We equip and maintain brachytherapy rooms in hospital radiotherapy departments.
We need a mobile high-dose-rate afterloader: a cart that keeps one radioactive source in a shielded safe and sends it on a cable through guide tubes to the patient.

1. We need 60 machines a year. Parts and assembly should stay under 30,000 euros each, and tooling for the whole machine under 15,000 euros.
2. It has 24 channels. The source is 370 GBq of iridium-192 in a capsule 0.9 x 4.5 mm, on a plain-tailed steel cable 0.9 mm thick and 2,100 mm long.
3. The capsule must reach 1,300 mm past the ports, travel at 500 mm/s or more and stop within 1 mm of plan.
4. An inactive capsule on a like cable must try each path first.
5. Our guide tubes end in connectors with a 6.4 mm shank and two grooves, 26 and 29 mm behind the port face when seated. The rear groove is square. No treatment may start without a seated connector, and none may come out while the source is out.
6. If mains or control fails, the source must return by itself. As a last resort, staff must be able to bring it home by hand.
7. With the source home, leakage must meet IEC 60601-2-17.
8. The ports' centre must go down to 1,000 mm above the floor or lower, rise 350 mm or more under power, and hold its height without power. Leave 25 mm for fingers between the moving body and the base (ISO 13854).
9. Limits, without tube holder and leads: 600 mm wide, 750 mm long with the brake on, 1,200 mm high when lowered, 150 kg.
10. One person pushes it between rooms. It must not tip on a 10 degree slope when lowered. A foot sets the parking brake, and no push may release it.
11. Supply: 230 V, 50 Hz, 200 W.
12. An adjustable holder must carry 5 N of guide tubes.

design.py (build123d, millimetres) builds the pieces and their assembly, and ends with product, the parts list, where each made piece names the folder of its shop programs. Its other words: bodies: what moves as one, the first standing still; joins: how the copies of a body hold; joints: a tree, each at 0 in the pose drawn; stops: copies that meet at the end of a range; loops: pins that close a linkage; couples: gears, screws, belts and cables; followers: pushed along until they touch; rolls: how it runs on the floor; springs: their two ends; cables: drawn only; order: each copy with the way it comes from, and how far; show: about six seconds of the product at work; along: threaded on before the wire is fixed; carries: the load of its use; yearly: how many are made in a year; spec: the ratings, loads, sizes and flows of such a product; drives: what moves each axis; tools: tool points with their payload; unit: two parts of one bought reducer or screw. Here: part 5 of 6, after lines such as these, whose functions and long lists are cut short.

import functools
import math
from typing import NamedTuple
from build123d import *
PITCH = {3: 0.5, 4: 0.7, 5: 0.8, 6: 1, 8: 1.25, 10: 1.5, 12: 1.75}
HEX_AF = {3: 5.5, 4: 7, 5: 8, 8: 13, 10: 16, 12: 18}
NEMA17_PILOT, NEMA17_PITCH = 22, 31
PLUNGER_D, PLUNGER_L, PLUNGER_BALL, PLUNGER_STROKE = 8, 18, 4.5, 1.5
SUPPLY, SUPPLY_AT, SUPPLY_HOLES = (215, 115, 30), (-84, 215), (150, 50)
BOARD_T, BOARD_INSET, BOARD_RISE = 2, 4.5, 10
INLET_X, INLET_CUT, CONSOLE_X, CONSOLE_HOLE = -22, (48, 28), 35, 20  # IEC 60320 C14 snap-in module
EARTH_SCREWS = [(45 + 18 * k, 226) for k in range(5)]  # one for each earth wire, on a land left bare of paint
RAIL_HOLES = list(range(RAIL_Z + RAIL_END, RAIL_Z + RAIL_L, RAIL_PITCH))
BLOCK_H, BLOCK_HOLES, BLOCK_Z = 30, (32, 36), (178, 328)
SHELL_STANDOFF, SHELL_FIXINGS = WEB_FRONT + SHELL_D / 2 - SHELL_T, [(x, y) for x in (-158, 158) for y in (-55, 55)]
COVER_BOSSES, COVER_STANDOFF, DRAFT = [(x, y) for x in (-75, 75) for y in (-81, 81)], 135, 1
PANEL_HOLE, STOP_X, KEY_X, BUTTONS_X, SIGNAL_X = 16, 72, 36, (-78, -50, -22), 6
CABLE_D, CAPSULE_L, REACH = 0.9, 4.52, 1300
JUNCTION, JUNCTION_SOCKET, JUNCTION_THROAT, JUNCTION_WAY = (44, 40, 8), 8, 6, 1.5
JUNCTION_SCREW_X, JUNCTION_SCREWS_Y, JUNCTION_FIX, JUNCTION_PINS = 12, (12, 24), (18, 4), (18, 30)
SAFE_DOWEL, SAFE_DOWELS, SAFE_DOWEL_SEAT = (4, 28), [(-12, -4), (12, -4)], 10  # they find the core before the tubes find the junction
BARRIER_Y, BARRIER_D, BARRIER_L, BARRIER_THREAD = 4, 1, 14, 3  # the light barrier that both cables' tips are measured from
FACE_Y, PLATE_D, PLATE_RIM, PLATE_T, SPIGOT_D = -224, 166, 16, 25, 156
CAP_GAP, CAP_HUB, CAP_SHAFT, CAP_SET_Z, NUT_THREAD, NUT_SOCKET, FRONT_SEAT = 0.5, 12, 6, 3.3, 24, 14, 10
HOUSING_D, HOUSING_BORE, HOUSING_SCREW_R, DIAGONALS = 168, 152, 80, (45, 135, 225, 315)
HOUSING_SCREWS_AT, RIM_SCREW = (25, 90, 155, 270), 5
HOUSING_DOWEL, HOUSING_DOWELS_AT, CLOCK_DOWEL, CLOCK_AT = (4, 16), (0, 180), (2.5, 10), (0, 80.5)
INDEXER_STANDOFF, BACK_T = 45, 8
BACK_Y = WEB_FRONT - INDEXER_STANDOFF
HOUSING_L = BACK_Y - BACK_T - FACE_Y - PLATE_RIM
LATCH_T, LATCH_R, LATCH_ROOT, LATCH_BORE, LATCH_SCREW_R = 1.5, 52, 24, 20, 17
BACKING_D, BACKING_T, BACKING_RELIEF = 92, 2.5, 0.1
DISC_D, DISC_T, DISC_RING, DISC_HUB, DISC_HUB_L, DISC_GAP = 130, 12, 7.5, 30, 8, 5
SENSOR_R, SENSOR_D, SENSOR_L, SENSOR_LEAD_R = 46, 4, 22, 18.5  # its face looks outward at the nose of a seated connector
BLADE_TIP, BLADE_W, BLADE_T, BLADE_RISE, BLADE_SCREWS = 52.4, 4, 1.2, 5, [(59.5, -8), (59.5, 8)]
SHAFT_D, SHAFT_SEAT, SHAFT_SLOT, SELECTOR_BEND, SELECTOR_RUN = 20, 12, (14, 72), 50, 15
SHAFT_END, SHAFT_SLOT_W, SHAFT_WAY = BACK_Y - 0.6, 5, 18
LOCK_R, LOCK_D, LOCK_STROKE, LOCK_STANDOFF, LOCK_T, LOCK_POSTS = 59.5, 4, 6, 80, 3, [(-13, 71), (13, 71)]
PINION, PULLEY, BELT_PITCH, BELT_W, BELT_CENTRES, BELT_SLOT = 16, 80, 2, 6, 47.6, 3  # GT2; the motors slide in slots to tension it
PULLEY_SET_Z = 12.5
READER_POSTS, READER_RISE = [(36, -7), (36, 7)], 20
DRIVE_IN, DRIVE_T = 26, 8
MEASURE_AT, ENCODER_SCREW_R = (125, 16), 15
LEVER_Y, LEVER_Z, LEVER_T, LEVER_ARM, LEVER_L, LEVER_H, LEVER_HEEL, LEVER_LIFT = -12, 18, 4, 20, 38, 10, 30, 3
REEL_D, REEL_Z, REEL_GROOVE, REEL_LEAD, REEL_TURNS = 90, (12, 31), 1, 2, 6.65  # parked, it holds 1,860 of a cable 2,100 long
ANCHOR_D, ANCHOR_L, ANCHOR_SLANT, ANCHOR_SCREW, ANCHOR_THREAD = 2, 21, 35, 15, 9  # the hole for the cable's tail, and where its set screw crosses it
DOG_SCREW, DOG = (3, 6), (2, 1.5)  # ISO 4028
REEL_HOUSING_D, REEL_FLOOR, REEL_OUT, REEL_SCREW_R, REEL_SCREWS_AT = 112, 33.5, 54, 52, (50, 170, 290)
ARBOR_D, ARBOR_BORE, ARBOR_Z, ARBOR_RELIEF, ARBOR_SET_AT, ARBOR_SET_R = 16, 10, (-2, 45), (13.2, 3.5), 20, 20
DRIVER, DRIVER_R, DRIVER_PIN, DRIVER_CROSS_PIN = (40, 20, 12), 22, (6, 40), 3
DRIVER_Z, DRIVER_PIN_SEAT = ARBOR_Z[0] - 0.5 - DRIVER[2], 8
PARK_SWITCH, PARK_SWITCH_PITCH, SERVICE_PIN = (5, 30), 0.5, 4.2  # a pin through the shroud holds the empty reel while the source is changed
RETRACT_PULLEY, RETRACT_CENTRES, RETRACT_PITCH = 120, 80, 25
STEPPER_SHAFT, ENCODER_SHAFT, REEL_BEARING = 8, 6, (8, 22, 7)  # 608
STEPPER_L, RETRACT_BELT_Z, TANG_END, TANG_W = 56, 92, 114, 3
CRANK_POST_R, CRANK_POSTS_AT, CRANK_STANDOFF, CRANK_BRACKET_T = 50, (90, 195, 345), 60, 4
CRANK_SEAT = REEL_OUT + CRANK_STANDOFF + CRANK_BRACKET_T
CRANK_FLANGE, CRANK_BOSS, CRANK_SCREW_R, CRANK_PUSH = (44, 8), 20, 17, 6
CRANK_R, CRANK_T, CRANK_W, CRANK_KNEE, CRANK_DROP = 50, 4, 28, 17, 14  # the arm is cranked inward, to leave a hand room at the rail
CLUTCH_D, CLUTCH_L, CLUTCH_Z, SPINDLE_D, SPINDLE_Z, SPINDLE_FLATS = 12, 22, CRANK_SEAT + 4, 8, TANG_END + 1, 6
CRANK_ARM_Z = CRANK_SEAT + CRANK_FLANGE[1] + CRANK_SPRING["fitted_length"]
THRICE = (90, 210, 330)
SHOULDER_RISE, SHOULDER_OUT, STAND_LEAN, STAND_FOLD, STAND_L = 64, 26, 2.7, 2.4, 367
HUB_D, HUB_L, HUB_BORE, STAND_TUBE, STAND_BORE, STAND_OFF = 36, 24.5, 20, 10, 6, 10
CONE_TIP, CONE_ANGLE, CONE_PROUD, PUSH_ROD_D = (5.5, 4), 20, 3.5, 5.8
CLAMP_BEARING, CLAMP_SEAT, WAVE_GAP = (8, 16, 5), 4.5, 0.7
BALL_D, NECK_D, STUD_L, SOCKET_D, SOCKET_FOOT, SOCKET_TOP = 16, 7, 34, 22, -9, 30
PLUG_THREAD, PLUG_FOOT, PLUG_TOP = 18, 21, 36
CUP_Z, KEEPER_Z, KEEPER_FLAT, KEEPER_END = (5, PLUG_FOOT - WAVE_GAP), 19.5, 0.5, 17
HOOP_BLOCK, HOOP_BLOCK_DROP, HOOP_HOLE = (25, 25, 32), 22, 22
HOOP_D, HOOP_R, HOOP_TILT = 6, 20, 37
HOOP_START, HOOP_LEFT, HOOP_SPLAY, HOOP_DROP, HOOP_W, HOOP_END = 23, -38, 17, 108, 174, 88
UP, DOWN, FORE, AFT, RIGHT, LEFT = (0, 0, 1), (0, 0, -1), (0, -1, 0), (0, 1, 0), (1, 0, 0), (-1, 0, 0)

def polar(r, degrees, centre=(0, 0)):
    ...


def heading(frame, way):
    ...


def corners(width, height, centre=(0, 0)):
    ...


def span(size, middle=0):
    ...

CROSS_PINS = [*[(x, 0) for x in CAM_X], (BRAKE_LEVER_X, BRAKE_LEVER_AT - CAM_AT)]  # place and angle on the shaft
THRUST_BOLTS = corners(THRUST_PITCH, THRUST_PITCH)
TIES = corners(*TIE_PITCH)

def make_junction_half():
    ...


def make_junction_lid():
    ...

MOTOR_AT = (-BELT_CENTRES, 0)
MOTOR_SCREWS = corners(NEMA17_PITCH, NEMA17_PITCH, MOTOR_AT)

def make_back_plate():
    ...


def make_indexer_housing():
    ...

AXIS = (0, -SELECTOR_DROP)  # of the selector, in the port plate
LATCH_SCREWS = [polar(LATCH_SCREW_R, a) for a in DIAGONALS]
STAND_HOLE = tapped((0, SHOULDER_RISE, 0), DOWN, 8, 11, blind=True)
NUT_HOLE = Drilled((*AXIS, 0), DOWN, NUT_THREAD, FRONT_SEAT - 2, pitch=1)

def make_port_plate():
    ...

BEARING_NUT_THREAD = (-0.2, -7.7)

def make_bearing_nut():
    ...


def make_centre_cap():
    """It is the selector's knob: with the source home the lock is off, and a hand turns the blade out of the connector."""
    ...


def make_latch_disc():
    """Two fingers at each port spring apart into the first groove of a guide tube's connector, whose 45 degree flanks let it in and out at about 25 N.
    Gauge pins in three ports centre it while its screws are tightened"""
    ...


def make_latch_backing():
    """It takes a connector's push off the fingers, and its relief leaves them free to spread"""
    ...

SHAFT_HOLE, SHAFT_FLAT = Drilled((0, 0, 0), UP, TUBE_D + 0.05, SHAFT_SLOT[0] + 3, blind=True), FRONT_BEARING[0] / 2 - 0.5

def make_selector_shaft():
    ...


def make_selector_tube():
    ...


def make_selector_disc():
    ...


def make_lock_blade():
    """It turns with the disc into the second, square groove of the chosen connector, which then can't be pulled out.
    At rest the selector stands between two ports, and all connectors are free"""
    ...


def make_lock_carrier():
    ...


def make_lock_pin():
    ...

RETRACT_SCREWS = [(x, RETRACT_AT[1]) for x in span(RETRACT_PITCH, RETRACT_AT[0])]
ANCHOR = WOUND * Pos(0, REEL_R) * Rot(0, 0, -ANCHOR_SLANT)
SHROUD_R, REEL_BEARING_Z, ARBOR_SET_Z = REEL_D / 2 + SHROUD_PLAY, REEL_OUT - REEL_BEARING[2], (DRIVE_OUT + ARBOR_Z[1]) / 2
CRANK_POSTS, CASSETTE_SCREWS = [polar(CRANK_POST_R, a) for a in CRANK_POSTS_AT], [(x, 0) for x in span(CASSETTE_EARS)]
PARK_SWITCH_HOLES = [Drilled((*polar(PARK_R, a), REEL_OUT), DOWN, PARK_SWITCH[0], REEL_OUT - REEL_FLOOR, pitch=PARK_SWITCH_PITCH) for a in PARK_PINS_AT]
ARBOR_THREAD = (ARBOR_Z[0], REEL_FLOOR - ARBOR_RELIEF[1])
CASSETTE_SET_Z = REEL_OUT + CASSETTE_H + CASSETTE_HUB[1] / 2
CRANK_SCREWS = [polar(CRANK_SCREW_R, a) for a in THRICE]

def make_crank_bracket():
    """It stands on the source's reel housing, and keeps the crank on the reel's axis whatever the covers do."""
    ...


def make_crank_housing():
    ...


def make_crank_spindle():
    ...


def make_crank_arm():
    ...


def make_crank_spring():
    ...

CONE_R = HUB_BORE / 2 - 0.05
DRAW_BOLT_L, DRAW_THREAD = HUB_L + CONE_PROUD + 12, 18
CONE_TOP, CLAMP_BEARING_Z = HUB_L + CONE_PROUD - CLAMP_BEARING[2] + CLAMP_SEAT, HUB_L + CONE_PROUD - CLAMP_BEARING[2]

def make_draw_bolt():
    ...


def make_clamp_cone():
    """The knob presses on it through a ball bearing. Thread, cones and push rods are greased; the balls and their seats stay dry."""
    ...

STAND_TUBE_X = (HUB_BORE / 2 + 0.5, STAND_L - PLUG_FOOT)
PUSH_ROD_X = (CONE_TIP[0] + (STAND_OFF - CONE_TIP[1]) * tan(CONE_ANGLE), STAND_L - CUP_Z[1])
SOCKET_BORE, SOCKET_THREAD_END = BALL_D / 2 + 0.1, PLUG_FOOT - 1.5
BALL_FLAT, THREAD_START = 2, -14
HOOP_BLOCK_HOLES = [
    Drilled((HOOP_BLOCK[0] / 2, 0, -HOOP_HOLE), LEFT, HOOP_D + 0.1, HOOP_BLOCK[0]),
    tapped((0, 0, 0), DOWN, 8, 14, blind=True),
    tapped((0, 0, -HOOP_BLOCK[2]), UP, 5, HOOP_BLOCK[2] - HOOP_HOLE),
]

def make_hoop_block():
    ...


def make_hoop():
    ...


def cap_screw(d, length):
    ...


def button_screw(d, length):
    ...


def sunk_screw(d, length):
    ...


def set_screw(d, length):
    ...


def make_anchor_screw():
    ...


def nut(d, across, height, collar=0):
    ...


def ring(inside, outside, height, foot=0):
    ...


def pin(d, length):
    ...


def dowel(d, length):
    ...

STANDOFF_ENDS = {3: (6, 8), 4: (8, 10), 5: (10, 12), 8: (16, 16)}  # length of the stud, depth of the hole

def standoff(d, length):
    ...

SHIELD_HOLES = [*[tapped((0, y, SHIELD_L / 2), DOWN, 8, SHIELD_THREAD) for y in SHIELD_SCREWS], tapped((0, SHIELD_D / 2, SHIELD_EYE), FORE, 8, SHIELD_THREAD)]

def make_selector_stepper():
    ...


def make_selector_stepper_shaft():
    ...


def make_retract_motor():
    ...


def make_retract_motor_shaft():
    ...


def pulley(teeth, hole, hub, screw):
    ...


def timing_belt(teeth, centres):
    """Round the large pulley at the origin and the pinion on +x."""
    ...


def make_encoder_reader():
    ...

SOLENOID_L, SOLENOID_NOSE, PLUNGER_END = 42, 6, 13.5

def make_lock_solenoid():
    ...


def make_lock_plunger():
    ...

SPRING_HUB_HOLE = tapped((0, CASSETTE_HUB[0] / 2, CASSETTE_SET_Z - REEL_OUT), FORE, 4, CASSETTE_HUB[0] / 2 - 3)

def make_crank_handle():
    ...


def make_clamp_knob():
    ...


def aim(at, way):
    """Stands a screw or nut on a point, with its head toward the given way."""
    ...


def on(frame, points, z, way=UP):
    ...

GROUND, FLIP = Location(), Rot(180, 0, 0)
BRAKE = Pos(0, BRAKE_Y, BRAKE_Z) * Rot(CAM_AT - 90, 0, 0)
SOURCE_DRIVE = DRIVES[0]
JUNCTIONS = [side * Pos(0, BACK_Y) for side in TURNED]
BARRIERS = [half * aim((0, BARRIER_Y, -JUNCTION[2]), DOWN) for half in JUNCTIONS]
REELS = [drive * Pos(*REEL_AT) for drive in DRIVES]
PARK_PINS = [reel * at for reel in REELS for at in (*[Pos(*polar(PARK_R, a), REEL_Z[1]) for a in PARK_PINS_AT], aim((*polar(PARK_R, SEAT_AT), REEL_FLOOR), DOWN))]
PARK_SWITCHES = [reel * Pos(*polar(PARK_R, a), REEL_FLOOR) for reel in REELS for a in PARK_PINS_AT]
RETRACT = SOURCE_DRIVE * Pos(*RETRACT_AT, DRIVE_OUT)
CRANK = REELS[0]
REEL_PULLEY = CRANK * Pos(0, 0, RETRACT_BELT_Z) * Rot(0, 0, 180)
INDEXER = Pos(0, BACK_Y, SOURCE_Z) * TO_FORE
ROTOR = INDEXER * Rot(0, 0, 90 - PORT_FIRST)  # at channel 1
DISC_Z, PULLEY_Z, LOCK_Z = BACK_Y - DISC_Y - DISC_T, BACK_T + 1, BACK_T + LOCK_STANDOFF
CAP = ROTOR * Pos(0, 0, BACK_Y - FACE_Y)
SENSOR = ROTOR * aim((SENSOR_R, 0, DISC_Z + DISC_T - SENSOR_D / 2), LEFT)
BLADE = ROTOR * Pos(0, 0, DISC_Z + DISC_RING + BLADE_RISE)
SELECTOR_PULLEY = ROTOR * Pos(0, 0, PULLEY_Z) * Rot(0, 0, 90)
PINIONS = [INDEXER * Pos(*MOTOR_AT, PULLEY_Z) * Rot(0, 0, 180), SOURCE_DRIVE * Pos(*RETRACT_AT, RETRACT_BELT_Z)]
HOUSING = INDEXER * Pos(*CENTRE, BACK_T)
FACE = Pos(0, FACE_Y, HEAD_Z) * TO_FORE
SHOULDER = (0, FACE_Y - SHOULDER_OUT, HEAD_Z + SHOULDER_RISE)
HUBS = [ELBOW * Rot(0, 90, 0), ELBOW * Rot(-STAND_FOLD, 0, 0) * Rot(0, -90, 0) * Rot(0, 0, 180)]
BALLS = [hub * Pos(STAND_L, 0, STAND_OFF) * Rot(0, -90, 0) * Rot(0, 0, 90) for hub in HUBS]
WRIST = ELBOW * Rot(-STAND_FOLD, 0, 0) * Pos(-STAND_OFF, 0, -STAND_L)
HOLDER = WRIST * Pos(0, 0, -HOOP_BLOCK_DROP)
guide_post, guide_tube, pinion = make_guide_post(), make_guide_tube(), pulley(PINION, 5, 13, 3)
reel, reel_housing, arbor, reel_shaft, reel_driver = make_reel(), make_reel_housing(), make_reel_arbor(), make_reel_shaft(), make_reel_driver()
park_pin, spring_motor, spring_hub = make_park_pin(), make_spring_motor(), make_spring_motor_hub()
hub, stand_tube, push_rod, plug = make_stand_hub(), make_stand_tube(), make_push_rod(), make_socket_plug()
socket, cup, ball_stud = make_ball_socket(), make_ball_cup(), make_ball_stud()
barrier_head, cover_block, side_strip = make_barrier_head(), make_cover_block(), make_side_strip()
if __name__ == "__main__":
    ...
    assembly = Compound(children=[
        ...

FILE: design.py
        *[at * arbor for at in REELS],  # Reel arbor
        *[at * Rot(0, 0, ARBOR_SET_AT) * aim((ARBOR_D / 2 + 9.98, 0, ARBOR_SET_Z), RIGHT) * set_screw(5, 10) for at in REELS],  # Arbor set screw
        *[at * reel for at in REELS],  # Reel
        *[at * ANCHOR * aim((ANCHOR_SCREW, DOG_SCREW[1] + CABLE_D - ANCHOR_D / 2, 0), AFT) * make_anchor_screw() for at in REELS],  # Anchor screw
        *[at * park_pin for at in PARK_PINS],  # Park pin
        *[at * pin(*PARK_SWITCH) for at in PARK_SWITCHES],  # Park switch
        *[at * Pos(0, 0, REEL_OUT - REEL_FLOOR) * nut(PARK_SWITCH[0], 7, 2.5) for at in PARK_SWITCHES],  # Park switch nut
        *[at * reel_shaft for at in REELS],  # Reel shaft
        *[at * Pos(0, 0, REEL_BEARING_Z) * ring(12.6, *REEL_BEARING[1:]) for at in REELS],  # Reel bearing outer ring
        *[at * Pos(0, 0, REEL_BEARING_Z) * ring(REEL_BEARING[0], 12.5, REEL_BEARING[2]) for at in REELS],  # Reel bearing inner ring
        *[at * Pos(0, 0, DRIVER_Z) * reel_driver for at in REELS],  # Reel driver
        *[at * Pos(DRIVER_R, 0, DRIVER_Z + DRIVER[2] - DRIVER_PIN_SEAT) * dowel(*DRIVER_PIN) for at in REELS],  # Driver dowel
        *[at * aim((0, DRIVER[1] / 2, DRIVER_Z + DRIVER[2] / 2), FORE) * dowel(DRIVER_CROSS_PIN, DRIVER[1]) for at in REELS],  # Driver cross pin
        *[at * Pos(0, 0, REEL_OUT) * spring_motor for at in REELS],  # Spring motor
        *[at * Pos(0, 0, REEL_OUT) * spring_hub for at in REELS],  # Spring motor hub
        *[at * cap_screw(4, 10) for frame in REELS for at in on(frame, CASSETTE_SCREWS, REEL_OUT + 2)],  # Spring motor screw
        *[at * aim((0, 9.5, CASSETTE_SET_Z), AFT) * set_screw(4, 6) for at in REELS],  # Hub set screw
        RETRACT * Rot(0, 0, 90) * make_retract_motor(),  # Retract motor-1
        RETRACT * make_retract_motor_shaft(),  # Retract motor shaft-1
        *[at * button_screw(3, 12) for at in on(SOURCE_DRIVE, RETRACT_SCREWS, DRIVE_IN, DOWN)],  # Retract motor screw
        REEL_PULLEY * pulley(RETRACT_PULLEY, 8, 20, 4),  # Retract pulley-1
        *[at * set_screw(4, 6) for at in (SELECTOR_PULLEY * aim((0, 16, PULLEY_SET_Z), AFT), REEL_PULLEY * aim((0, 9.5, PULLEY_SET_Z), AFT))],  # Pulley set screw
        *[at * pinion for at in PINIONS],  # Pinion
        *[at * aim((0, 6, PULLEY_SET_Z), AFT) * set_screw(3, 4) for at in PINIONS],  # Pinion set screw
        INDEXER * Pos(0, 0, PULLEY_Z + 1.5) * Rot(0, 0, 180) * timing_belt(PULLEY, BELT_CENTRES),  # Timing belt-1
        CRANK * Pos(0, 0, RETRACT_BELT_Z + 1.5) * Rot(0, 0, 90) * timing_belt(RETRACT_PULLEY, RETRACT_CENTRES),  # Retract belt-1
        *[at * standoff(5, CRANK_STANDOFF) for at in on(CRANK, CRANK_POSTS, REEL_OUT)],  # Crank standoff
        CRANK * Pos(0, 0, CRANK_SEAT - CRANK_BRACKET_T) * make_crank_bracket(),  # Crank bracket-1
        *[at * sunk_screw(5, 12) for at in on(CRANK, CRANK_POSTS, CRANK_SEAT)],  # Crank bracket screw
        CRANK * Pos(0, 0, CRANK_SEAT) * make_crank_housing(),  # Crank housing-1
        *[at * button_screw(4, 12) for at in on(CRANK, CRANK_SCREWS, CRANK_SEAT + CRANK_FLANGE[1])],  # Crank housing screw
        CRANK * Pos(0, 0, CLUTCH_Z) * ring(SPINDLE_D + 0.06, CLUTCH_D, CLUTCH_L),  # Roller clutch-1
        CRANK * Pos(0, 0, SPINDLE_Z) * make_crank_spindle(),  # Crank spindle-1
        CRANK * Pos(0, 0, CRANK_SEAT + CRANK_FLANGE[1]) * make_crank_spring(),  # Crank spring-1
        CRANK * Pos(0, 0, CRANK_ARM_Z) * make_crank_arm(),  # Crank arm-1
        CRANK * Pos(0, 0, CRANK_ARM_Z + CRANK_T) * ring(4.3, 12, 1),  # Crank washer-1
        CRANK * Pos(0, 0, CRANK_ARM_Z + CRANK_T + 1) * button_screw(4, 8),  # Crank screw-1
        CRANK * Pos(CRANK_R, 0, CRANK_ARM_Z + CRANK_T - CRANK_DROP) * make_crank_handle(),  # Crank handle-1

        *[at * standoff(8, INDEXER_STANDOFF) for at in on(INDEXER, TIES, -INDEXER_STANDOFF)],  # Indexer standoff
        INDEXER * make_back_plate(),  # Back plate-1
        *[at * cap_screw(8, 20) for at in on(INDEXER, TIES, BACK_T)],  # Indexer screw
        JUNCTIONS[0] * make_junction_half(),  # Junction half-1
        JUNCTIONS[1] * make_junction_lid(),  # Junction lid-1
        *[at * Pos(*JUNCTION_PINS, 1 - JUNCTION[2]) * dowel(3, 12) for at in JUNCTIONS],  # Junction pin
        *[JUNCTIONS[0] * aim((x, JUNCTION[1] - SAFE_DOWEL_SEAT, z), AFT) * dowel(*SAFE_DOWEL) for x, z in SAFE_DOWELS],  # Safe dowel
        *[at * barrier_head for at in BARRIERS],  # Barrier head
        *[at * aim((-JUNCTION_SCREW_X, y, -JUNCTION[2]), DOWN) * cap_screw(3, 16) for at in JUNCTIONS for y in JUNCTION_SCREWS_Y],  # Junction screw
        *[at * aim((JUNCTION_FIX[0], -BACK_T, -JUNCTION_FIX[1]), FORE) * sunk_screw(3, 16) for at in JUNCTIONS],  # Junction fixing screw
        INDEXER * Pos(0, 0, BACK_T - 5) * ring(15, 21, 5),  # Rear bearing outer ring-1
        INDEXER * Pos(0, 0, BACK_T - 5) * ring(12, 14.9, 5),  # Rear bearing inner ring-1
        INDEXER * Pos(*MOTOR_AT) * FLIP * make_selector_stepper(),  # Selector stepper-1
        INDEXER * Pos(*MOTOR_AT) * FLIP * make_selector_stepper_shaft(),  # Selector stepper shaft-1
        *[at * button_screw(3, 12) for at in on(INDEXER, MOTOR_SCREWS, BACK_T)],  # Selector stepper screw
        ROTOR * Pos(0, 0, BACK_Y - SHAFT_END) * make_selector_shaft(),  # Selector shaft-1
        ROTOR * Plane((0, 0, BACK_Y - SHAFT_END), UP, AFT).location * make_selector_tube(),  # Selector tube-1
        ROTOR * Pos(0, 0, DISC_Z) * make_selector_disc(),  # Selector disc-1
        ROTOR * aim((-SHAFT_SEAT / 2 - 5.98, 0, DISC_Z - DISC_HUB_L / 2), LEFT) * set_screw(4, 6),  # Disc set screw-1
        SENSOR * pin(SENSOR_D - 0.05, SENSOR_L),  # Connector sensor-1
        *[at * ring(3.2, 6, BLADE_RISE) for at in on(BLADE, BLADE_SCREWS, -BLADE_RISE)],  # Blade spacer
        BLADE * make_lock_blade(),  # Lock blade-1
        *[at * button_screw(3, 12) for at in on(BLADE, BLADE_SCREWS, BLADE_T)],  # Blade screw
        SELECTOR_PULLEY * pulley(PULLEY, SHAFT_D, 32, 4),  # Selector pulley-1
        ROTOR * Pos(0, 0, BACK_T + READER_RISE - 0.5) * ring(SHAFT_D + 0.04, 40, 10),  # Encoder ring-1
        *[at * standoff(3, READER_RISE) for at in on(INDEXER, READER_POSTS, BACK_T)],  # Reader standoff
        INDEXER * Pos(0, 0, BACK_T + READER_RISE) * make_encoder_reader(),  # Encoder reader-1
        *[at * cap_screw(3, 16) for at in on(INDEXER, READER_POSTS, BACK_T + READER_RISE + 9)],  # Reader screw
        *[at * standoff(4, LOCK_STANDOFF) for at in on(INDEXER, LOCK_POSTS, LOCK_Z, DOWN)],  # Lock standoff
        INDEXER * Pos(0, 0, LOCK_Z) * make_lock_carrier(),  # Lock carrier-1
        *[at * cap_screw(4, 16) for at in on(INDEXER, LOCK_POSTS, 0, DOWN)],  # Lock carrier screw
        INDEXER * Pos(0, LOCK_R, LOCK_Z) * make_lock_solenoid(),  # Lock solenoid-1
        INDEXER * Pos(0, LOCK_R, LOCK_Z - LOCK_STROKE) * make_lock_plunger(),  # Lock plunger-1
        INDEXER * Pos(0, LOCK_R, LOCK_Z - LOCK_STROKE + PLUNGER_END) * make_lock_pin(),  # Lock pin-1
        HOUSING * make_indexer_housing(),  # Indexer housing-1
        *[at * dowel(*HOUSING_DOWEL) for at in on(HOUSING, [polar(HOUSING_SCREW_R, a) for a in HOUSING_DOWELS_AT], -BACK_T)],  # Housing dowel
        HOUSING * Pos(*CLOCK_AT, HOUSING_L + 3 - CLOCK_DOWEL[1]) * dowel(*CLOCK_DOWEL),  # Port plate dowel-1
        *[at * cap_screw(4, 16) for at in on(HOUSING, [polar(HOUSING_SCREW_R, a) for a in HOUSING_SCREWS_AT], -BACK_T, DOWN)],  # Housing screw
        FACE * make_port_plate(),  # Port plate-1
        *[HOUSING * aim((*polar(HOUSING_D / 2 - 0.2, a), HOUSING_L - RIM_SCREW), (*polar(1, a), 0)) * sunk_screw(3, 12) for a in DIAGONALS],  # Rim screw
        FACE * Pos(*AXIS, -PLATE_T - LATCH_T) * make_latch_disc(),  # Latch disc-1
        FACE * Pos(*AXIS, -PLATE_T - LATCH_T - BACKING_T) * make_latch_backing(),  # Latch backing-1
        *[at * sunk_screw(3, 10) for at in on(FACE * Pos(AXIS), LATCH_SCREWS, -PLATE_T - LATCH_T - BACKING_T, DOWN)],  # Latch screw
        FACE * Pos(*AXIS, -FRONT_SEAT - 7) * ring(12.6, 22, 7),  # Front bearing outer ring-1
        FACE * Pos(*AXIS, -FRONT_SEAT - 7) * ring(8, 12.5, 7),  # Front bearing inner ring-1
        FACE * Pos(AXIS) * make_bearing_nut(),  # Bearing nut-1
        CAP * make_centre_cap(),  # Centre cap-1
        CAP * aim((0, -SHAFT_FLAT - 10, CAP_SET_Z), FORE) * set_screw(3, 10),  # Cap set screw-1

        *[at * hub for at in HUBS],  # Stand hub
        *[at * Pos(STAND_TUBE_X[0], 0, STAND_OFF) * stand_tube for at in HUBS],  # Stand tube
        *[at * Pos(PUSH_ROD_X[0], 0, STAND_OFF) * push_rod for at in HUBS],  # Push rod
        *[at * plug for at in BALLS],  # Socket plug
        *[at * socket for at in BALLS],  # Ball socket
        *[at * cup for at in BALLS],  # Ball cup
        *[at * Pos(0, 0, CUP_Z[1] + 0.1) * ring(8.4, 16, 0.5) for at in BALLS],  # Cup wave washer
        *[at * aim((KEEPER_FLAT - CONE_R - 6, 0, KEEPER_Z), LEFT) * set_screw(3, 6) for at in HUBS],  # Keeper screw
        *[at * ball_stud for at in (aim(SHOULDER, FORE), WRIST)],  # Ball stud
        *[at * nut(8, HEX_AF[8], 4) for at in (FACE * Pos(0, SHOULDER_RISE), HOLDER)],  # Stud nut
        HUBS[1] * make_draw_bolt(),  # Draw bolt-1
        HUBS[0] * make_clamp_cone(),  # Clamp cone-1
        HUBS[0] * Pos(0, 0, CLAMP_BEARING_Z) * ring(CLAMP_BEARING[0] + 0.2, *CLAMP_BEARING[1:]),  # Clamp bearing-1
        HUBS[0] * Pos(0, 0, HUB_L + CONE_PROUD) * make_clamp_knob(),  # Clamp knob-1
        HOLDER * make_hoop_block(),  # Hoop block-1
        HOLDER * Pos(HOOP_START, 0, -HOOP_HOLE) * Rot(HOOP_TILT, 0, 0) * Rot(0, 0, 180) * make_hoop(),  # Hoop-1
        HOLDER * aim((0, 0, -HOOP_HOLE - HOOP_D / 2 - 6), DOWN) * set_screw(5, 6),  # Hoop set screw-1
    ])


# ================================================================ the product
S235, DC01, SHEET_ALU, ALU, STAINLESS, FREE_STAINLESS = "mild steel S235", "steel DC01", "aluminium 5052-H32", "aluminium 6061-T6", "stainless steel 304", "stainless steel 303"
S355, ALLOY = "structural steel S355", "alloy steel 42CrMo4"
WHITE, BLUE_GREY, FRAME_GREY, BRIGHT, ZINC = "#e6e5e0 paint", "#8796b4 paint", "#55585c paint", "stainless steel", "zinc steel"
BLACK = "#15171d paint"


def made(name, material, finish, **more):
    return {name: {"folder": name.lower().replace(" ", "_"), "material": material, "finish": finish, **more}}


def standard(code, *names):
    return {name: {"bought": code} for name in names}


def bought(name, what, material, finish, grams, *threads, **more):
    return {name: {"bought": what, "material": material, "finish": finish, "grams": grams, **({"threads": list(threads)} if threads else {}), **more}}


def thread(male, d, start, end, pitch=None):
    return {"male": male, "d": d, "pitch": pitch or PITCH[d], "from": list(start), "to": list(end)}


def male(d, z0, z1, pitch=None):
    return thread(True, d, (0, 0, z0), (0, 0, z1), pitch)


def female(d, z0, z1, at=(0, 0), pitch=None):
    return thread(False, d, (*at, z0), (*at, z1), pitch)


def cut_thread(hole):
    return thread(False, hole.d, hole.at, tuple(Vector(hole.at) + Vector(hole.along) * hole.depth), hole.pitch)


def bought_standoff(name, d, length, grams):
    stud, depth = STANDOFF_ENDS[d]
    return bought(name, f"hexagon standoff M{d} x {length}, male and female", "steel", ZINC, grams, male(d, 0, -stud), female(d, length, length - depth))


def bought_pulley(name, teeth, hole, hub, screw, grams):
    return bought(name, f"timing pulley of 2 mm pitch, {teeth} teeth, bore {hole}, one set screw", "aluminium", "aluminium", grams, thread(False, screw, (0, hub / 2, PULLEY_SET_Z), (0, hole / 2, PULLEY_SET_Z)))


WHEEL = "wheel 160 x 22, rubber tyre, ball bearings, bush for a 12 mm bolt, 100 kg"
CASTOR = "swivel castor 75 x 22, stem M10 x 25, 60 kg"
BALL_PLUNGER = "ball plunger M8 x 18, socket, steel, 15 to 30 N"
LIFT_MOTOR = "worm gear motor 24 V 120 W, 25:1, 225 rpm, 3 N m, hollow shaft 12, suppressed"
LEAD_SCREW = "lead screw Tr16 x 4 with machined ends, bronze flange nut and safety nut"
THRUST_BEARING = "axial ball bearing 12 x 26 x 9 (51101), 10.4 kN"
CABLE_STEPPER = "NEMA 23 stepper motor 56 x 56, 1.2 N m, 1.4 A, D shaft 8"
SELECTOR_STEPPER = "NEMA 17 stepper motor 42 x 34, 0.26 N m, 1 A, D shaft 5"
RETRACT_MOTOR = "DC motor 36 x 57, 24 V 10 W, 1500 rpm, 0.06 N m, rear shaft 5, suppressed"
CABLE_ENCODER = "incremental encoder 38 mm, 1000 lines, 5 V, shaft 6"
RING_ENCODER = "magnetic encoder ring and reader 40, bore 20, absolute, 5 V"
SOLENOID = "tubular push solenoid 19 x 42, 24 V 6 W, continuous duty, stroke 6, with return spring"
SPRING_MOTOR = "spring motor cassette 64 x 14, 0.15 N m over 12 turns, bore 8"
COUNTER_ROLLER = "stud-type guide roller 16 x 5 with wire groove, ball bearing, M4"
PANEL_THREAD = male(PANEL_HOLE, 0, -14, 1)

PIECES = {
    **made("Chassis plate", S235, FRAME_GREY),
    **made("Side plate", S235, FRAME_GREY),
    **made("Brake shaft", S235, ZINC),
    **made("Brake cam", S235, "blackened steel"),
    **made("Brake lever", S235, BLUE_GREY),
    **made("Brake shoe", S235, "blackened steel"),
    **made("Brake pedal", ALU, "aluminium"),
    **made("Hood", DC01, WHITE),
    **made("Hood cheek", DC01, WHITE),
    **made("Deck lid", DC01, WHITE),
    **made("Hood post", ALU, "aluminium"),
    **made("Hatch", DC01, "#6f7d91 paint"),
    **made("Battery clamp", S235, ZINC),
    **made("Socket panel", DC01, ZINC),
    **made("Power board", "FR4", "green"),
    **made("Driver board", "FR4", "green"),
    **made("Control board", "FR4", "green"),
    **made("Column foot", S235, FRAME_GREY),
    **made("Column post", S235, FRAME_GREY),
    **made("Cross plate", S235, FRAME_GREY),
    **made("Bridge", S235, FRAME_GREY),
    **made("Steady", S235, ZINC),
    **made("Thrust housing", ALU, "aluminium"),
    **made("Nut bracket", S235, ZINC),
    **made("Post duct", S235, ZINC),
    **made("Carriage duct", S235, ZINC),
    **made("Carriage", S235, ZINC),
    **made("Sleeve front", DC01, WHITE),
    **made("Sleeve back", DC01, WHITE),
    **made("Front shell", SHEET_ALU, WHITE),
    **made("Rear cover", SHEET_ALU, WHITE),
    **made("Head cover", "ABS V0", WHITE),
    **made("Cover block", "ABS", "white plastic"),
    **made("Side strip", "ABS", "white plastic"),
    **made("Back strip", "ABS", "white plastic"),
    **made("Rear housing", SHEET_ALU, WHITE),

    **made("Service door", SHEET_ALU, WHITE),
    **made("Lamp window", "acrylic", "#f4f4f2 plastic"),
    **made("Control panel", SHEET_ALU, BLUE_GREY),
    **made("Handle rail", S355, BLUE_GREY),
    **made("Handle stub", S355, BLUE_GREY),
    **made("Handle bracket", ALU, WHITE),
    **made("Source tube", STAINLESS, BRIGHT),
    **made("Dummy tube", STAINLESS, BRIGHT),
    **made("Cradle plate", S235, ZINC),
    **made("Cradle tie", "free-cutting steel 11SMnPb30", ZINC),
    **made("Junction half", FREE_STAINLESS, BRIGHT),
    **made("Junction lid", FREE_STAINLESS, BRIGHT),
    **made("Back plate", ALU, "aluminium"),
    **made("Indexer housing", ALU, BLACK),
    **made("Port plate", FREE_STAINLESS, BRIGHT, threads=[cut_thread(STAND_HOLE), cut_thread(NUT_HOLE)]),
    **made("Centre cap", FREE_STAINLESS, BRIGHT),
    **made("Bearing nut", "brass C360", "brass", threads=[male(NUT_THREAD, *BEARING_NUT_THREAD, 1)]),
    **made("Latch disc", "stainless spring steel 301", BRIGHT),
    **made("Latch backing", STAINLESS, BRIGHT),
    **made("Lock blade", "stainless spring steel 301", BRIGHT),
    **made("Bezel", ALU, BLACK),
    **made("Selector shaft", FREE_STAINLESS, BRIGHT),
    **made("Selector tube", STAINLESS, BRIGHT),
    **made("Selector disc", ALU, BLACK),
    **made("Lock carrier", STAINLESS, BRIGHT),
    **made("Lock pin", "stainless steel 420", BRIGHT),
    **made("Drive plate", ALU, "aluminium"),
    **made("Drive roller", ALU, "aluminium"),
    **made("Roller tread", "TPU", "#b5542c rubber"),
    **made("Measuring roller", "stainless steel 420", "ground steel"),
    **made("Pinch lever", STAINLESS, BRIGHT),
    **made("Pinch spring", STAINLESS, BRIGHT),
    **made("Measuring spring", STAINLESS, BRIGHT),
    **made("Spring block", ALU, "aluminium"),
    **made("Guide post", ALU, "aluminium"),
    **made("Guide tube", STAINLESS, BRIGHT),
    **made("Reel", ALU, "aluminium", threads=[female(ARBOR_D, *REEL_Z, pitch=REEL_LEAD)]),
    **made("Reel housing", ALU, "aluminium", threads=[cut_thread(hole) for hole in PARK_SWITCH_HOLES]),
    **made("Reel arbor", "phosphor bronze", "bronze", threads=[male(ARBOR_D, *ARBOR_THREAD, REEL_LEAD)]),
    **made("Reel shaft", ALLOY, "blackened steel"),
    **made("Reel driver", ALU, "aluminium"),
    **made("Park pin", ALLOY, "blackened steel"),
    **made("Crank bracket", STAINLESS, BRIGHT),
    **made("Crank housing", ALU, "aluminium"),
    **made("Crank spindle", "bearing steel 100Cr6", "ground steel"),
    **made("Crank arm", STAINLESS, BRIGHT),
    **made("Crank spring", STAINLESS, BRIGHT),
    **made("Stand hub", STAINLESS, BRIGHT),
    **made("Stand tube", STAINLESS, BRIGHT),  # cold drawn
    **made("Push rod", ALLOY, "blackened steel"),
    **made("Socket plug", STAINLESS, BRIGHT, threads=[male(PLUG_THREAD, PLUG_FOOT, SOCKET_TOP - 2, 1)]),
    **made("Ball socket", ALLOY, "nickel", threads=[female(PLUG_THREAD, SOCKET_TOP, SOCKET_THREAD_END, pitch=1)]),
    **made("Ball cup", "brass C360", "brass"),
    **made("Ball stud", ALLOY, "nickel", threads=[male(8, -STUD_L, THREAD_START - 0.5)]),
    **made("Draw bolt", ALLOY, "nickel", threads=[male(8, -DRAW_BOLT_L, DRAW_THREAD - DRAW_BOLT_L)]),
    **made("Clamp cone", ALLOY, "nickel"),
    **made("Hoop block", ALU, BLACK, threads=[cut_thread(HOOP_BLOCK_HOLES[1])]),
    **made("Hoop", STAINLESS, BRIGHT),

    **standard("ISO4762 M3x8", "Board screw", "Bezel screw", "Panel socket screw"),
    **standard("ISO4762 M3x12", "Limit switch screw"),
    **standard("ISO4762 M3x16", "Junction screw", "Reader screw"),
    **standard("ISO4762 M4x8", "Earth screw"),
    **standard("ISO4762 M4x10", "Spring motor screw"),
    **standard("ISO4762 M4x12", "Supply screw", "Stepper screw"),
    **standard("ISO4762 M4x16", "Housing screw", "Lock carrier screw"),
    **standard("ISO4762 M4x20", "Spring block screw"),
    **standard("ISO4762 M4x30", "Reel housing screw"),
    **standard("ISO4762 M5x10", "Block screw", "Socket panel screw"),
    **standard("ISO4762 M5x12", "Cover screw", "Handle screw"),
    **standard("ISO4762 M5x16", "Rail screw"),
    **standard("ISO4762 M5x20", "Nut screw", "Hood screw"),
    **standard("ISO4762 M5x30", "Lift motor screw"),
    **standard("ISO4762 M5x75", "Battery screw"),
    **standard("ISO4762 M6x16", "Nut bracket screw"),
    **standard("ISO4762 M8x20", "Column bolt", "Cradle screw", "Shield screw", "Indexer screw", "Bracket screw"),
    **standard("ISO4762 M8x25", "Pedal screw"),
    **standard("ISO7380 M3x10", "Band clamp screw"),
    **standard("ISO7380 M3x12", "Encoder screw", "Retract motor screw", "Selector stepper screw", "Blade screw"),
    **standard("ISO7380 M4x6", "Clip screw", "Sleeve side screw", "Lid screw"),
    **standard("ISO7380 M4x8", "Rear cover screw", "Panel screw", "Monitor screw", "Shell screw", "Door screw", "Crank screw"),
    **standard("ISO7380 M4x12", "Crank housing screw"),
    **standard("ISO7380 M5x10", "Steady screw", "Sleeve back screw", "Rear housing screw"),
    **standard("ISO7380 M6x12", "Hatch screw"),
    **standard("ISO10642 M3x10", "Latch screw"),
    **standard("ISO10642 M3x12", "Guide post screw", "Rim screw"),
    **standard("ISO10642 M3x16", "Junction fixing screw"),
    **standard("ISO10642 M4x10", "Duct screw"),
    **standard("ISO10642 M4x16", "Drive screw"),
    **standard("ISO10642 M5x12", "Crank bracket screw"),
    **standard("ISO4026 M3x4", "Pinion set screw", "Tube set screw"),
    **standard("ISO4026 M3x6", "Keeper screw"),
    **standard("ISO4026 M3x10", "Cap set screw"),
    **standard("ISO4026 M4x6", "Roller set screw", "Measuring set screw", "Pulley set screw", "Disc set screw", "Hub set screw"),
    **standard("ISO4026 M5x6", "Hoop set screw"),
    **standard("ISO4026 M5x10", "Arbor set screw"),
    **standard("ISO4026 M8x8", "Pinch screw"),
    **standard("ISO4017 M12x60", "Axle bolt"),
    **standard("ISO7040 M12", "Axle nut"),
    **standard("ISO7040 M10", "Castor nut"),
    **standard("ISO10511 M4", "Earth nut"),
    **standard("ISO4035 M8", "Stud nut"),
    **standard("ISO2338 4x24", "Cross pin"),
    **standard("ISO2338 8x20", "Brake stop pin"),
    **standard("ISO2338 2.5x10", "Port plate dowel"),
    **standard("ISO2338 3x12", "Junction pin"),
    **standard("ISO2338 3x20", "Driver cross pin"),
    **standard("ISO2338 4x16", "Housing dowel"),
    **standard("ISO2338 4x28", "Safe dowel"),
    **standard("ISO2338 6x40", "Driver dowel"),
    **standard("ISO7089 M6", "Hatch washer"),
    **standard("DIN137 M8", "Cup wave washer"),
    **standard("STUD M4x10", "Earth stud"),
    **standard("STUD M5x12", "Hood stud"),
    **standard("CLINCH M4", "Sleeve nut", "Rear cover nut", "Lid nut", "Door nut", "Housing nut"),
    **standard("CLINCH M5", "Rear housing nut"),
    **standard("CLINCH M6", "Hatch nut"),
    **standard("INSERT M5x8", "Cover insert"),
    **standard("BEARING 6801", "Rear bearing outer ring", "Rear bearing inner ring"),
    **standard("BEARING 608", "Front bearing outer ring", "Front bearing inner ring", "Reel bearing outer ring", "Reel bearing inner ring"),

    **bought("Wheel bush", WHEEL, "steel", ZINC, 66),
    **bought("Wheel", WHEEL, "PA6", "#6d6f73 plastic", 220),
    **bought("Tyre", WHEEL, "rubber", "black rubber", 230),
    **bought("Castor head", CASTOR, "steel", ZINC, 85, male(10, 0, 25)),
    **bought("Castor fork", CASTOR, "steel", "black paint", 140),
    **bought("Castor axle", CASTOR, "steel", ZINC, 18),
    **bought("Castor wheel", CASTOR, "PA6", "#77797d plastic", 45),
    **bought("Castor tyre", CASTOR, "rubber", "black rubber", 55),
    **bought("Shoe pivot", "shoulder screw 8 x 30, M6, ISO 7379, 12.9", "steel", "blackened steel", 19, male(6, 0, -11)),
    **bought("Brake shim", "shim washer DIN 988, 12 x 18 x 1", "steel", "steel", 1),
    **bought("Ball plunger", BALL_PLUNGER, "mild steel", "blackened steel", 5.39, male(PLUNGER_D, -PLUNGER_L, 0)),
    **bought("Plunger ball", BALL_PLUNGER, "hardened steel", "ground steel", 0.372),
    **bought("Hood washer", "thick washer DIN 7349 M5, 5.3 x 15 x 2", "steel", ZINC, 2.4),
    **bought("Battery", "sealed lead battery 12 V 7.2 Ah", "ABS", "#2a2c2f plastic", 2300),
    **bought("Battery receptacle", "fully insulated receptacle 6.3 for 1.5 mm2", "PA6", "#2a55a8 plastic", 1),
    **bought("Battery fuse", "in-line blade fuse holder with lug and fuse, 32 V 15 A", "PA6 V0", "black plastic", 14),
    **bought("Power supply", "enclosed medical power supply 230 V to 24 V 200 W with adjustable current limit, set to 27.6 V and 5.7 A", "aluminium", "aluminium", 700, *[female(4, 0, 5, at) for at in corners(*SUPPLY_HOLES)]),
    **bought("Mains inlet", "IEC C14 inlet 230 V 6 A with two-pole switch and fuses, snap-in", "PA6 V0", "black plastic", 45),
    **bought("Mains plug", "IEC C13 plug on the mains lead, 230 V 10 A", "PVC", "black plastic", 35),
    **bought("Console socket", "circular connector M20, 12 poles, panel socket", "brass", "nickel", 35, male(CONSOLE_HOLE, -16, 0, 1), male(CONSOLE_HOLE, 4, 12, 1)),
    **bought("Console socket nut", "panel nut M20 x 1", "brass", "nickel", 5, female(CONSOLE_HOLE, 0, 3, pitch=1)),
    **bought("Console plug", "circular cable plug M20, 12 poles", "brass", "nickel", 50, female(CONSOLE_HOLE, 4, 12, pitch=1)),
    **bought("Earth tag", "ring terminal M4 for 1.5 mm2", "copper", "tin", 1),
    **bought("Toothed washer", "toothed lock washer DIN 6797 A 4.3", "spring steel", ZINC, 0.1),
    **bought("Profile rail", "linear guide rail 20, 640 long", "bearing steel", "ground steel", 1415),
    **bought("Rail block", "linear guide ball carriage 20, 17.8 kN", "bearing steel", "ground steel", 300, *[thread(False, 5, (x, -BLOCK_H, z), (x, 7 - BLOCK_H, z)) for x, z in corners(*BLOCK_HOLES)]),
    **bought("Lift motor", LIFT_MOTOR, "steel", "black paint", 1700, *[female(5, 0, -11, at) for at in THRUST_BOLTS]),
    **bought("Lift motor shaft", LIFT_MOTOR, "steel", "steel", 65),
    **bought("Thrust bearing seat", THRUST_BEARING, "bearing steel", "ground steel", 14),
    **bought("Thrust bearing ring", THRUST_BEARING, "bearing steel", "ground steel", 8),
    **bought("Lead screw", LEAD_SCREW, "steel C45", "steel", 780),
    **bought("Lead screw nut", LEAD_SCREW, "bronze", "bronze", 330),
    **bought("Steady bush", "flanged plain bush 10 x 12 x 7", "acetal", "#d9c777 plastic", 1),
    **bought("Buffer", "rubber buffer 20 x 15 with stud M6", "rubber", "black rubber", 12, male(6, 0, -8)),
    **bought("Limit switch", "inductive limit switch 28 x 16 x 10, range 4, two wires, 24 V, normally closed", "PBT", "#d9a521 plastic", 15),
    **bought("Harness clip", "P-clip 12, nylon", "PA6", "black plastic", 2),
    **bought("Band clamp", "flat cable clamp for a band of 20 x 5, nylon", "PA6", "black plastic", 2),
    **bought("Grommet", "rubber grommet, bore 24, for a hole of 30 in a wall of 4", "rubber", "black rubber", 4),
    **bought("Front glide", "self-adhesive felt pad 30 x 20 x 1.5", "felt", "white fabric", 0.3),
    **bought("Rear glide", "self-adhesive felt pad 30 x 20 x 8", "felt", "white fabric", 1),
    **bought("Handle cap", "domed tube plug for tube 20 x 3", "rubber", "black rubber", 4),
    **bought("Status lamp", "LED light module, amber, 24 V 0.5 W, 76 x 30", "PC", "#f1e3a0 plastic", 14),
    **bought("Push button", "panel push button 16 mm, 2 NO, 24 V", "PA6", "#d8dadd plastic", 14, PANEL_THREAD),
    **bought("Signal lamp", "LED signal lamp 16 mm, green, 5 V", "PC", "#2f9e4a plastic", 12, PANEL_THREAD),
    **bought("Key switch", "key switch 16 mm, 3 positions, 3 NO, 24 V", "zinc", "chrome", 40, PANEL_THREAD),
    **bought("Emergency stop button", "emergency stop switch for a 16 mm hole, 2 NC, 24 V 2 A", "PA6", "#c8201a plastic", 25, PANEL_THREAD),
    **bought("Panel nut", "panel nut M16 x 1", "brass", "nickel", 3, female(PANEL_HOLE, 0, 3, pitch=1)),
    **bought("Panel socket", "latching connector, 24 poles, 24 V 2 A, flanged socket", "PA6 V0", "black plastic", 5),
    **bought("Panel plug", "latching connector, 24 poles, 24 V 2 A, cable plug", "PA6 V0", "black plastic", 3),
    **bought("Radiation monitor", "Geiger-Mueller detector module with its own high voltage and alarm output, 5 V 0.2 W", "aluminium", "aluminium", 55),
    # Ring and core are no stock parts: a tungsten works sinters and machines them to this drawing
    **bought("Shield ring", "tungsten heavy alloy ring 140 x 120, ASTM B777 class 3, stepped bore", "tungsten", "dark steel", 28000, *map(cut_thread, SHIELD_HOLES)),
    **bought("Safe core", "tungsten heavy alloy half core 60 x 132, grooved, ASTM B777 class 3", "tungsten", "dark steel", 3090),
    **bought("Safe core lid", "tungsten heavy alloy half core 60 x 132, ribbed, ASTM B777 class 3", "tungsten", "dark steel", 2280),
    **bought("Source capsule", "sealed iridium-192 source 0.9 x 4.52 on its steel cable", "stainless steel", BRIGHT, 0.03),
    **bought("Dummy capsule", "inactive check source 0.9 x 4.52 on its steel cable", "stainless steel", BRIGHT, 0.02),
    **bought("Barrier head", "light barrier head M3 x 14, beam 1 mm, 5 V; a pair of sender and receiver", "stainless steel", BRIGHT, 1, male(3, 0, -BARRIER_THREAD)),
    **bought("Cable stepper", CABLE_STEPPER, "steel", "black paint", 660),
    **bought("Cable stepper shaft", CABLE_STEPPER, "steel", "ground steel", 40),
    **bought("Cable encoder", CABLE_ENCODER, "aluminium", "#35383c paint", 95, *[female(3, 0, 5, polar(ENCODER_SCREW_R, a)) for a in THRICE]),
    **bought("Cable encoder shaft", CABLE_ENCODER, "steel", "ground steel", 10),
    **bought("Lever spacer", "spacer sleeve 6.2 x 10 x 3.5", "acetal", "white plastic", 0.3),
    **bought("Lever pivot", "precision shoulder screw 6 x 8, M4", "stainless steel", BRIGHT, 5, male(4, 0, -7)),
    **bought("Counter roller stud", COUNTER_ROLLER, "steel", "steel", 2.5, male(4, 0, 0.2 - LEVER_T)),
    **bought("Counter roller", COUNTER_ROLLER, "bearing steel", "ground steel", 6),
    **bought("Anchor screw", "set screw with dog point, ISO 4028, M3 x 6", "stainless steel", BRIGHT, 0.2, male(DOG_SCREW[0], 0, DOG[1] - DOG_SCREW[1])),
    **bought("Spring motor", SPRING_MOTOR, "acetal", "black plastic", 70),
    **bought("Spring motor hub", SPRING_MOTOR, "steel", ZINC, 18, cut_thread(SPRING_HUB_HOLE)),
    **bought("Park switch", "inductive proximity sensor M5 x 30, flush, range 1, three wires, PNP, 24 V, normally open", "stainless steel", BRIGHT, 4, male(PARK_SWITCH[0], PARK_SWITCH[1], 0, PARK_SWITCH_PITCH)),
    **bought("Park switch nut", "lock nut M5 x 0.5", "brass", "nickel", 0.5, female(PARK_SWITCH[0], 0, 2.5, pitch=PARK_SWITCH_PITCH)),
    **bought("Retract motor", RETRACT_MOTOR, "steel", ZINC, 205, *[female(3, 0, 5, (0, y)) for y in span(RETRACT_PITCH)]),
    **bought("Retract motor shaft", RETRACT_MOTOR, "steel", "ground steel", 11),
    **bought("Timing belt", "timing belt GT2, 2 mm pitch, 6 wide, endless, 200 long", "rubber", "black rubber", 1.5, flexible=True),
    **bought("Retract belt", "timing belt GT2, 2 mm pitch, 6 wide, endless, 310 long", "rubber", "black rubber", 2.3, flexible=True),
    **bought("Roller clutch", "one-way roller clutch with bearings HFL0822, 8 x 12 x 22", "bearing steel", "steel", 7),
    **bought("Crank handle", "revolving handle 16 x 26, M6", "bakelite", "black plastic", 12, male(6, 0, -CRANK_T)),
    **bought("Selector stepper", SELECTOR_STEPPER, "steel", "black paint", 225, *[female(3, 0, 5, at) for at in corners(NEMA17_PITCH, NEMA17_PITCH)]),
    **bought("Selector stepper shaft", SELECTOR_STEPPER, "steel", "ground steel", 9),
    **bought("Connector sensor", "inductive sensor 4 x 22, flush, range 1.5, 24 V", "stainless steel", BRIGHT, 2),
    **bought("Encoder ring", RING_ENCODER, "steel", "dark steel", 70),
    **bought("Encoder reader", RING_ENCODER, "PBT", "black plastic", 8),
    **bought("Lock solenoid", SOLENOID, "steel", ZINC, 65, male(10, 0, SOLENOID_NOSE, 1)),
    **bought("Lock plunger", SOLENOID, "steel", "steel", 12),
    **bought("Blade spacer", "spacer sleeve 3.2 x 6 x 5", "stainless steel", BRIGHT, 0.8),
    **bought("Crank washer", "large washer ISO 7093 M4, 4.3 x 12 x 1", "steel", ZINC, 0.8),
    **bought("Clamp bearing", "axial ball bearing 8 x 16 x 5 (F8-16M), 4.9 kN", "bearing steel", "ground steel", 4),
    **bought("Clamp knob", "three-wing knob 62 with bush M8", "PA6-GF30", "black plastic", 30, female(8, 0, 18)),
    **bought_pulley("Pinion", PINION, 5, 13, 3, 4),
    **bought_pulley("Selector pulley", PULLEY, SHAFT_D, 32, 4, 52),
    **bought_pulley("Retract pulley", RETRACT_PULLEY, 8, 20, 4, 115),
    **bought_standoff("Board standoff", 3, BOARD_RISE, 2),
    **bought_standoff("Reader standoff", 3, READER_RISE, 4),
    **bought_standoff("Lock standoff", 4, LOCK_STANDOFF, 26),
    **bought_standoff("Shell standoff", 4, SHELL_STANDOFF, 7),
    **bought_standoff("Cover standoff", 5, COVER_STANDOFF, 58),
    **bought_standoff("Crank standoff", 5, CRANK_STANDOFF, 26),
    **bought_standoff("Indexer standoff", 8, INDEXER_STANDOFF, 52),
}


def copies(name, last=1, first=1):
    return [f"{name}-{k}" for k in range(first, last + 1)]


def nth(k, *names):
    return [f"{name}-{k}" for name in names]


def share(name, k, count):
    """The k-th lot of so many copies."""
    return copies(name, k * count, (k - 1) * count + 1)


def put(names, way=None, travel=80):
    return {"put": [names] if isinstance(names, str) else names, **({"from": list(way), "travel": travel} if way else {})}


def led(names, *moves):
    return {**put(names), "path": [list(move) for move in moves]}


def laid(name, how):
    return {**put(name), "in_place": how}


def group(name, steps, way=None, travel=80):
    return [{"group": name, "steps": steps}, put("@" + name, way, travel)]


def gathered(steps):
    return [name for step in steps for name in (gathered(step["steps"]) if "group" in step else step["put"]) if name[0] != "@"]


def along(way, by):
    return [by * v for v in way]


def earth_stud_steps(k, inside):
    return [put(f"Earth stud-{k}", along(inside, -1)), *[put(name, inside) for name in (*nth(len(EARTH_SCREWS) + k, "Toothed washer", "Earth tag"), f"Earth nut-{k}")]]


OUTWARD = {1: LEFT, 2: RIGHT}  # of the left and right copies
CASTOR_PARTS = ("Castor head", "Castor fork", "Castor axle", "Castor wheel", "Castor tyre")

TROLLEY_STEPS = [
    put("Chassis plate-1"),
    *[put(f"Side plate-{k}", way) for k, way in OUTWARD.items()],
    put("Brake stop pin-1", LEFT),
    led("Brake lever-1", (20, 0, 0), (0, 120, 0)),
    put("Brake shaft-1", RIGHT, 560),
    put("Brake shim-1", LEFT),
    *[put(f"Brake cam-{k}", way) for k, way in OUTWARD.items()],
    *[put(f"Cross pin-{k}", heading(BRAKE, (0, *polar(1, angle)))) for k, (_, angle) in enumerate(CROSS_PINS, 1)],
    *[put(f"{name}-{k}", way) for k, way in OUTWARD.items() for name in ("Brake shoe", "Shoe pivot")],
    put(nth(1, "Ball plunger", "Plunger ball"), RIGHT),
    put("Brake pedal-1", RIGHT),
    put("Pedal screw-1", LEFT),
    *[put(nth(k, *CASTOR_PARTS), DOWN) for k in OUTWARD],
    put(copies("Castor nut", 2), UP),
    *[step for k, way in OUTWARD.items() for step in (put(nth(k, "Wheel bush", "Wheel", "Tyre"), way), put(f"Axle bolt-{k}", way), put(f"Axle nut-{k}", along(way, -1)))],
    *group("column", [put("Column foot-1"), put(copies("Column post", 2), UP), put("Cross plate-1", FORE), put("Bridge-1", UP)], UP),
    put(copies("Profile rail", 2), FORE),
    put(copies("Rail screw", 2 * len(RAIL_HOLES)), FORE),
    put(copies("Column bolt", 6), UP),
    put(copies("Limit switch", 2), RIGHT),
    put(copies("Limit switch screw", 4), RIGHT),
    put("Post duct-1", LEFT),
    put(copies("Duct screw", 2), LEFT),
    put(copies("Band clamp", 2), LEFT),
    put(copies("Band clamp screw", 4), LEFT),
    put("Harness clip-1", UP, 30),
    put("Clip screw-1", UP, 30),
    put("Buffer-1", UP),
    put("Buffer-2", DOWN),
    put(nth(1, "Lift motor", "Lift motor shaft"), AFT, 320),
    put("Thrust housing-1", UP),
    put(copies("Lift motor screw", 4), UP),
    put("Thrust bearing seat-1", UP),  # housing washer and balls, greased
    {"group": "lift screw", "steps": [
        put(nth(1, "Lead screw", "Lead screw nut")),
        put("Thrust bearing ring-1", DOWN),  # a sleeve presses the shaft washer up to its shoulder
        put("Nut bracket-1", UP, 450),
        put(copies("Nut screw", 4), DOWN),
        put("Carriage duct-1", RIGHT),
        put(share("Duct screw", 2, 2), RIGHT),
        put("Band clamp-3", RIGHT),
        put(share("Band clamp screw", 3, 2), RIGHT),
    ]},
    led("@lift screw", (0, 0, 65), (0, -320, 0)),
    *group("steady", [put("Steady-1"), put("Steady bush-1", DOWN)], UP),
    put(copies("Steady screw", 2), UP),
    put("Power supply-1", UP),
    put(copies("Supply screw", 4), DOWN),
    put(copies("Board standoff", 4), UP),
    put("Power board-1", UP),
    put(copies("Board screw", 4), UP),
    *group("sockets", [put("Socket panel-1"), put(nth(1, "Mains inlet", "Console socket"), AFT), put("Console socket nut-1", FORE), *earth_stud_steps(3, FORE)], UP),
    put(copies("Socket panel screw", 2), UP),
    *[put(copies(name, len(EARTH_SCREWS)), UP) for name in ("Toothed washer", "Earth tag", "Earth screw")],
]

CARRIAGE_STEPS = [
    put(["Rail block-1", "Rail block-3"], UP, 700),
    put(["Rail block-2", "Rail block-4"], UP, 520),
    *group("carriage", [put("Carriage-1"), put("Grommet-1", AFT), put(copies("Band clamp", 6, 4), AFT), put(copies("Band clamp screw", 12, 7), AFT)], FORE, 140),
    put(copies("Block screw", 16), FORE),
    put(copies("Nut bracket screw", 3), FORE),
]

HOOD_STEPS = [
    put(copies("Battery", 2), UP),
    put("Battery clamp-1", UP),
    put("Battery fuse-1", UP),
    put(copies("Battery screw", 2), UP, 120),
    led(copies("Battery receptacle", 4), (0, 9, 0), (0, 0, 120)),
    *group("hood", [
        put("Hood-1"),
        *[put(f"Hood cheek-{k}", way) for k, way in OUTWARD.items()],
        put(copies("Hood stud", 4), UP),
        put(copies("Hatch nut", 2), AFT),
        put(copies("Lid nut", 4), DOWN),
        *earth_stud_steps(1, FORE),
        put(copies("Hood post", 4), DOWN, 160),
    ], UP, 1000),
    put(copies("Hood washer", 4), DOWN),
    put(copies("Hood screw", 4), DOWN),
    *group("sleeve back", [put("Sleeve back-1"), *[put(share("Sleeve nut", k, 2), along(way, -1)) for k, way in OUTWARD.items()]], AFT),
    put(copies("Sleeve back screw", 4), AFT),
    put("Sleeve front-1", FORE, 140),
    *[put(share("Sleeve side screw", k, 2), way) for k, way in OUTWARD.items()],
    *group("lid", [put("Deck lid-1"), *earth_stud_steps(2, DOWN)], UP),
    put(copies("Lid screw", 4), UP),
    put("Hatch-1", FORE),
    put(copies("Hatch washer", 2), FORE),
    put(copies("Hatch screw", 2), FORE),
]


def reel_steps(k):
    out, inward, above = (heading(REELS[k - 1], way) for way in (UP, DOWN, AFT))
    *reel_pins, seat_pin = share("Park pin", k, 3)
    return [
        put(f"Reel housing-{k}"),
        put([seat_pin, f"Reel arbor-{k}"], inward),
        *group(f"reel {k}", [put(f"Reel-{k}"), put(reel_pins, out), put(f"Anchor screw-{k}", heading(REELS[k - 1] * ANCHOR, AFT))], inward),
        put(f"Arbor set screw-{k}", heading(REELS[k - 1], (*polar(1, ARBOR_SET_AT), 0))),
        *group(f"reel shaft {k}", [put(f"Reel shaft-{k}"), put(nth(k, "Reel bearing outer ring", "Reel bearing inner ring"), out)], out, 100),
        *group(f"reel driver {k}", [put(f"Reel driver-{k}"), put(f"Driver dowel-{k}", out)], inward),
        put(f"Driver cross pin-{k}", above),
        put(share("Park switch", k, 2), out),
        put(share("Park switch nut", k, 2), out),
        put(nth(k, "Spring motor", "Spring motor hub"), out),  # wound three turns before its screws go in
        put(f"Hub set screw-{k}", above),
        put(share("Spring motor screw", k, 2), out),
    ]
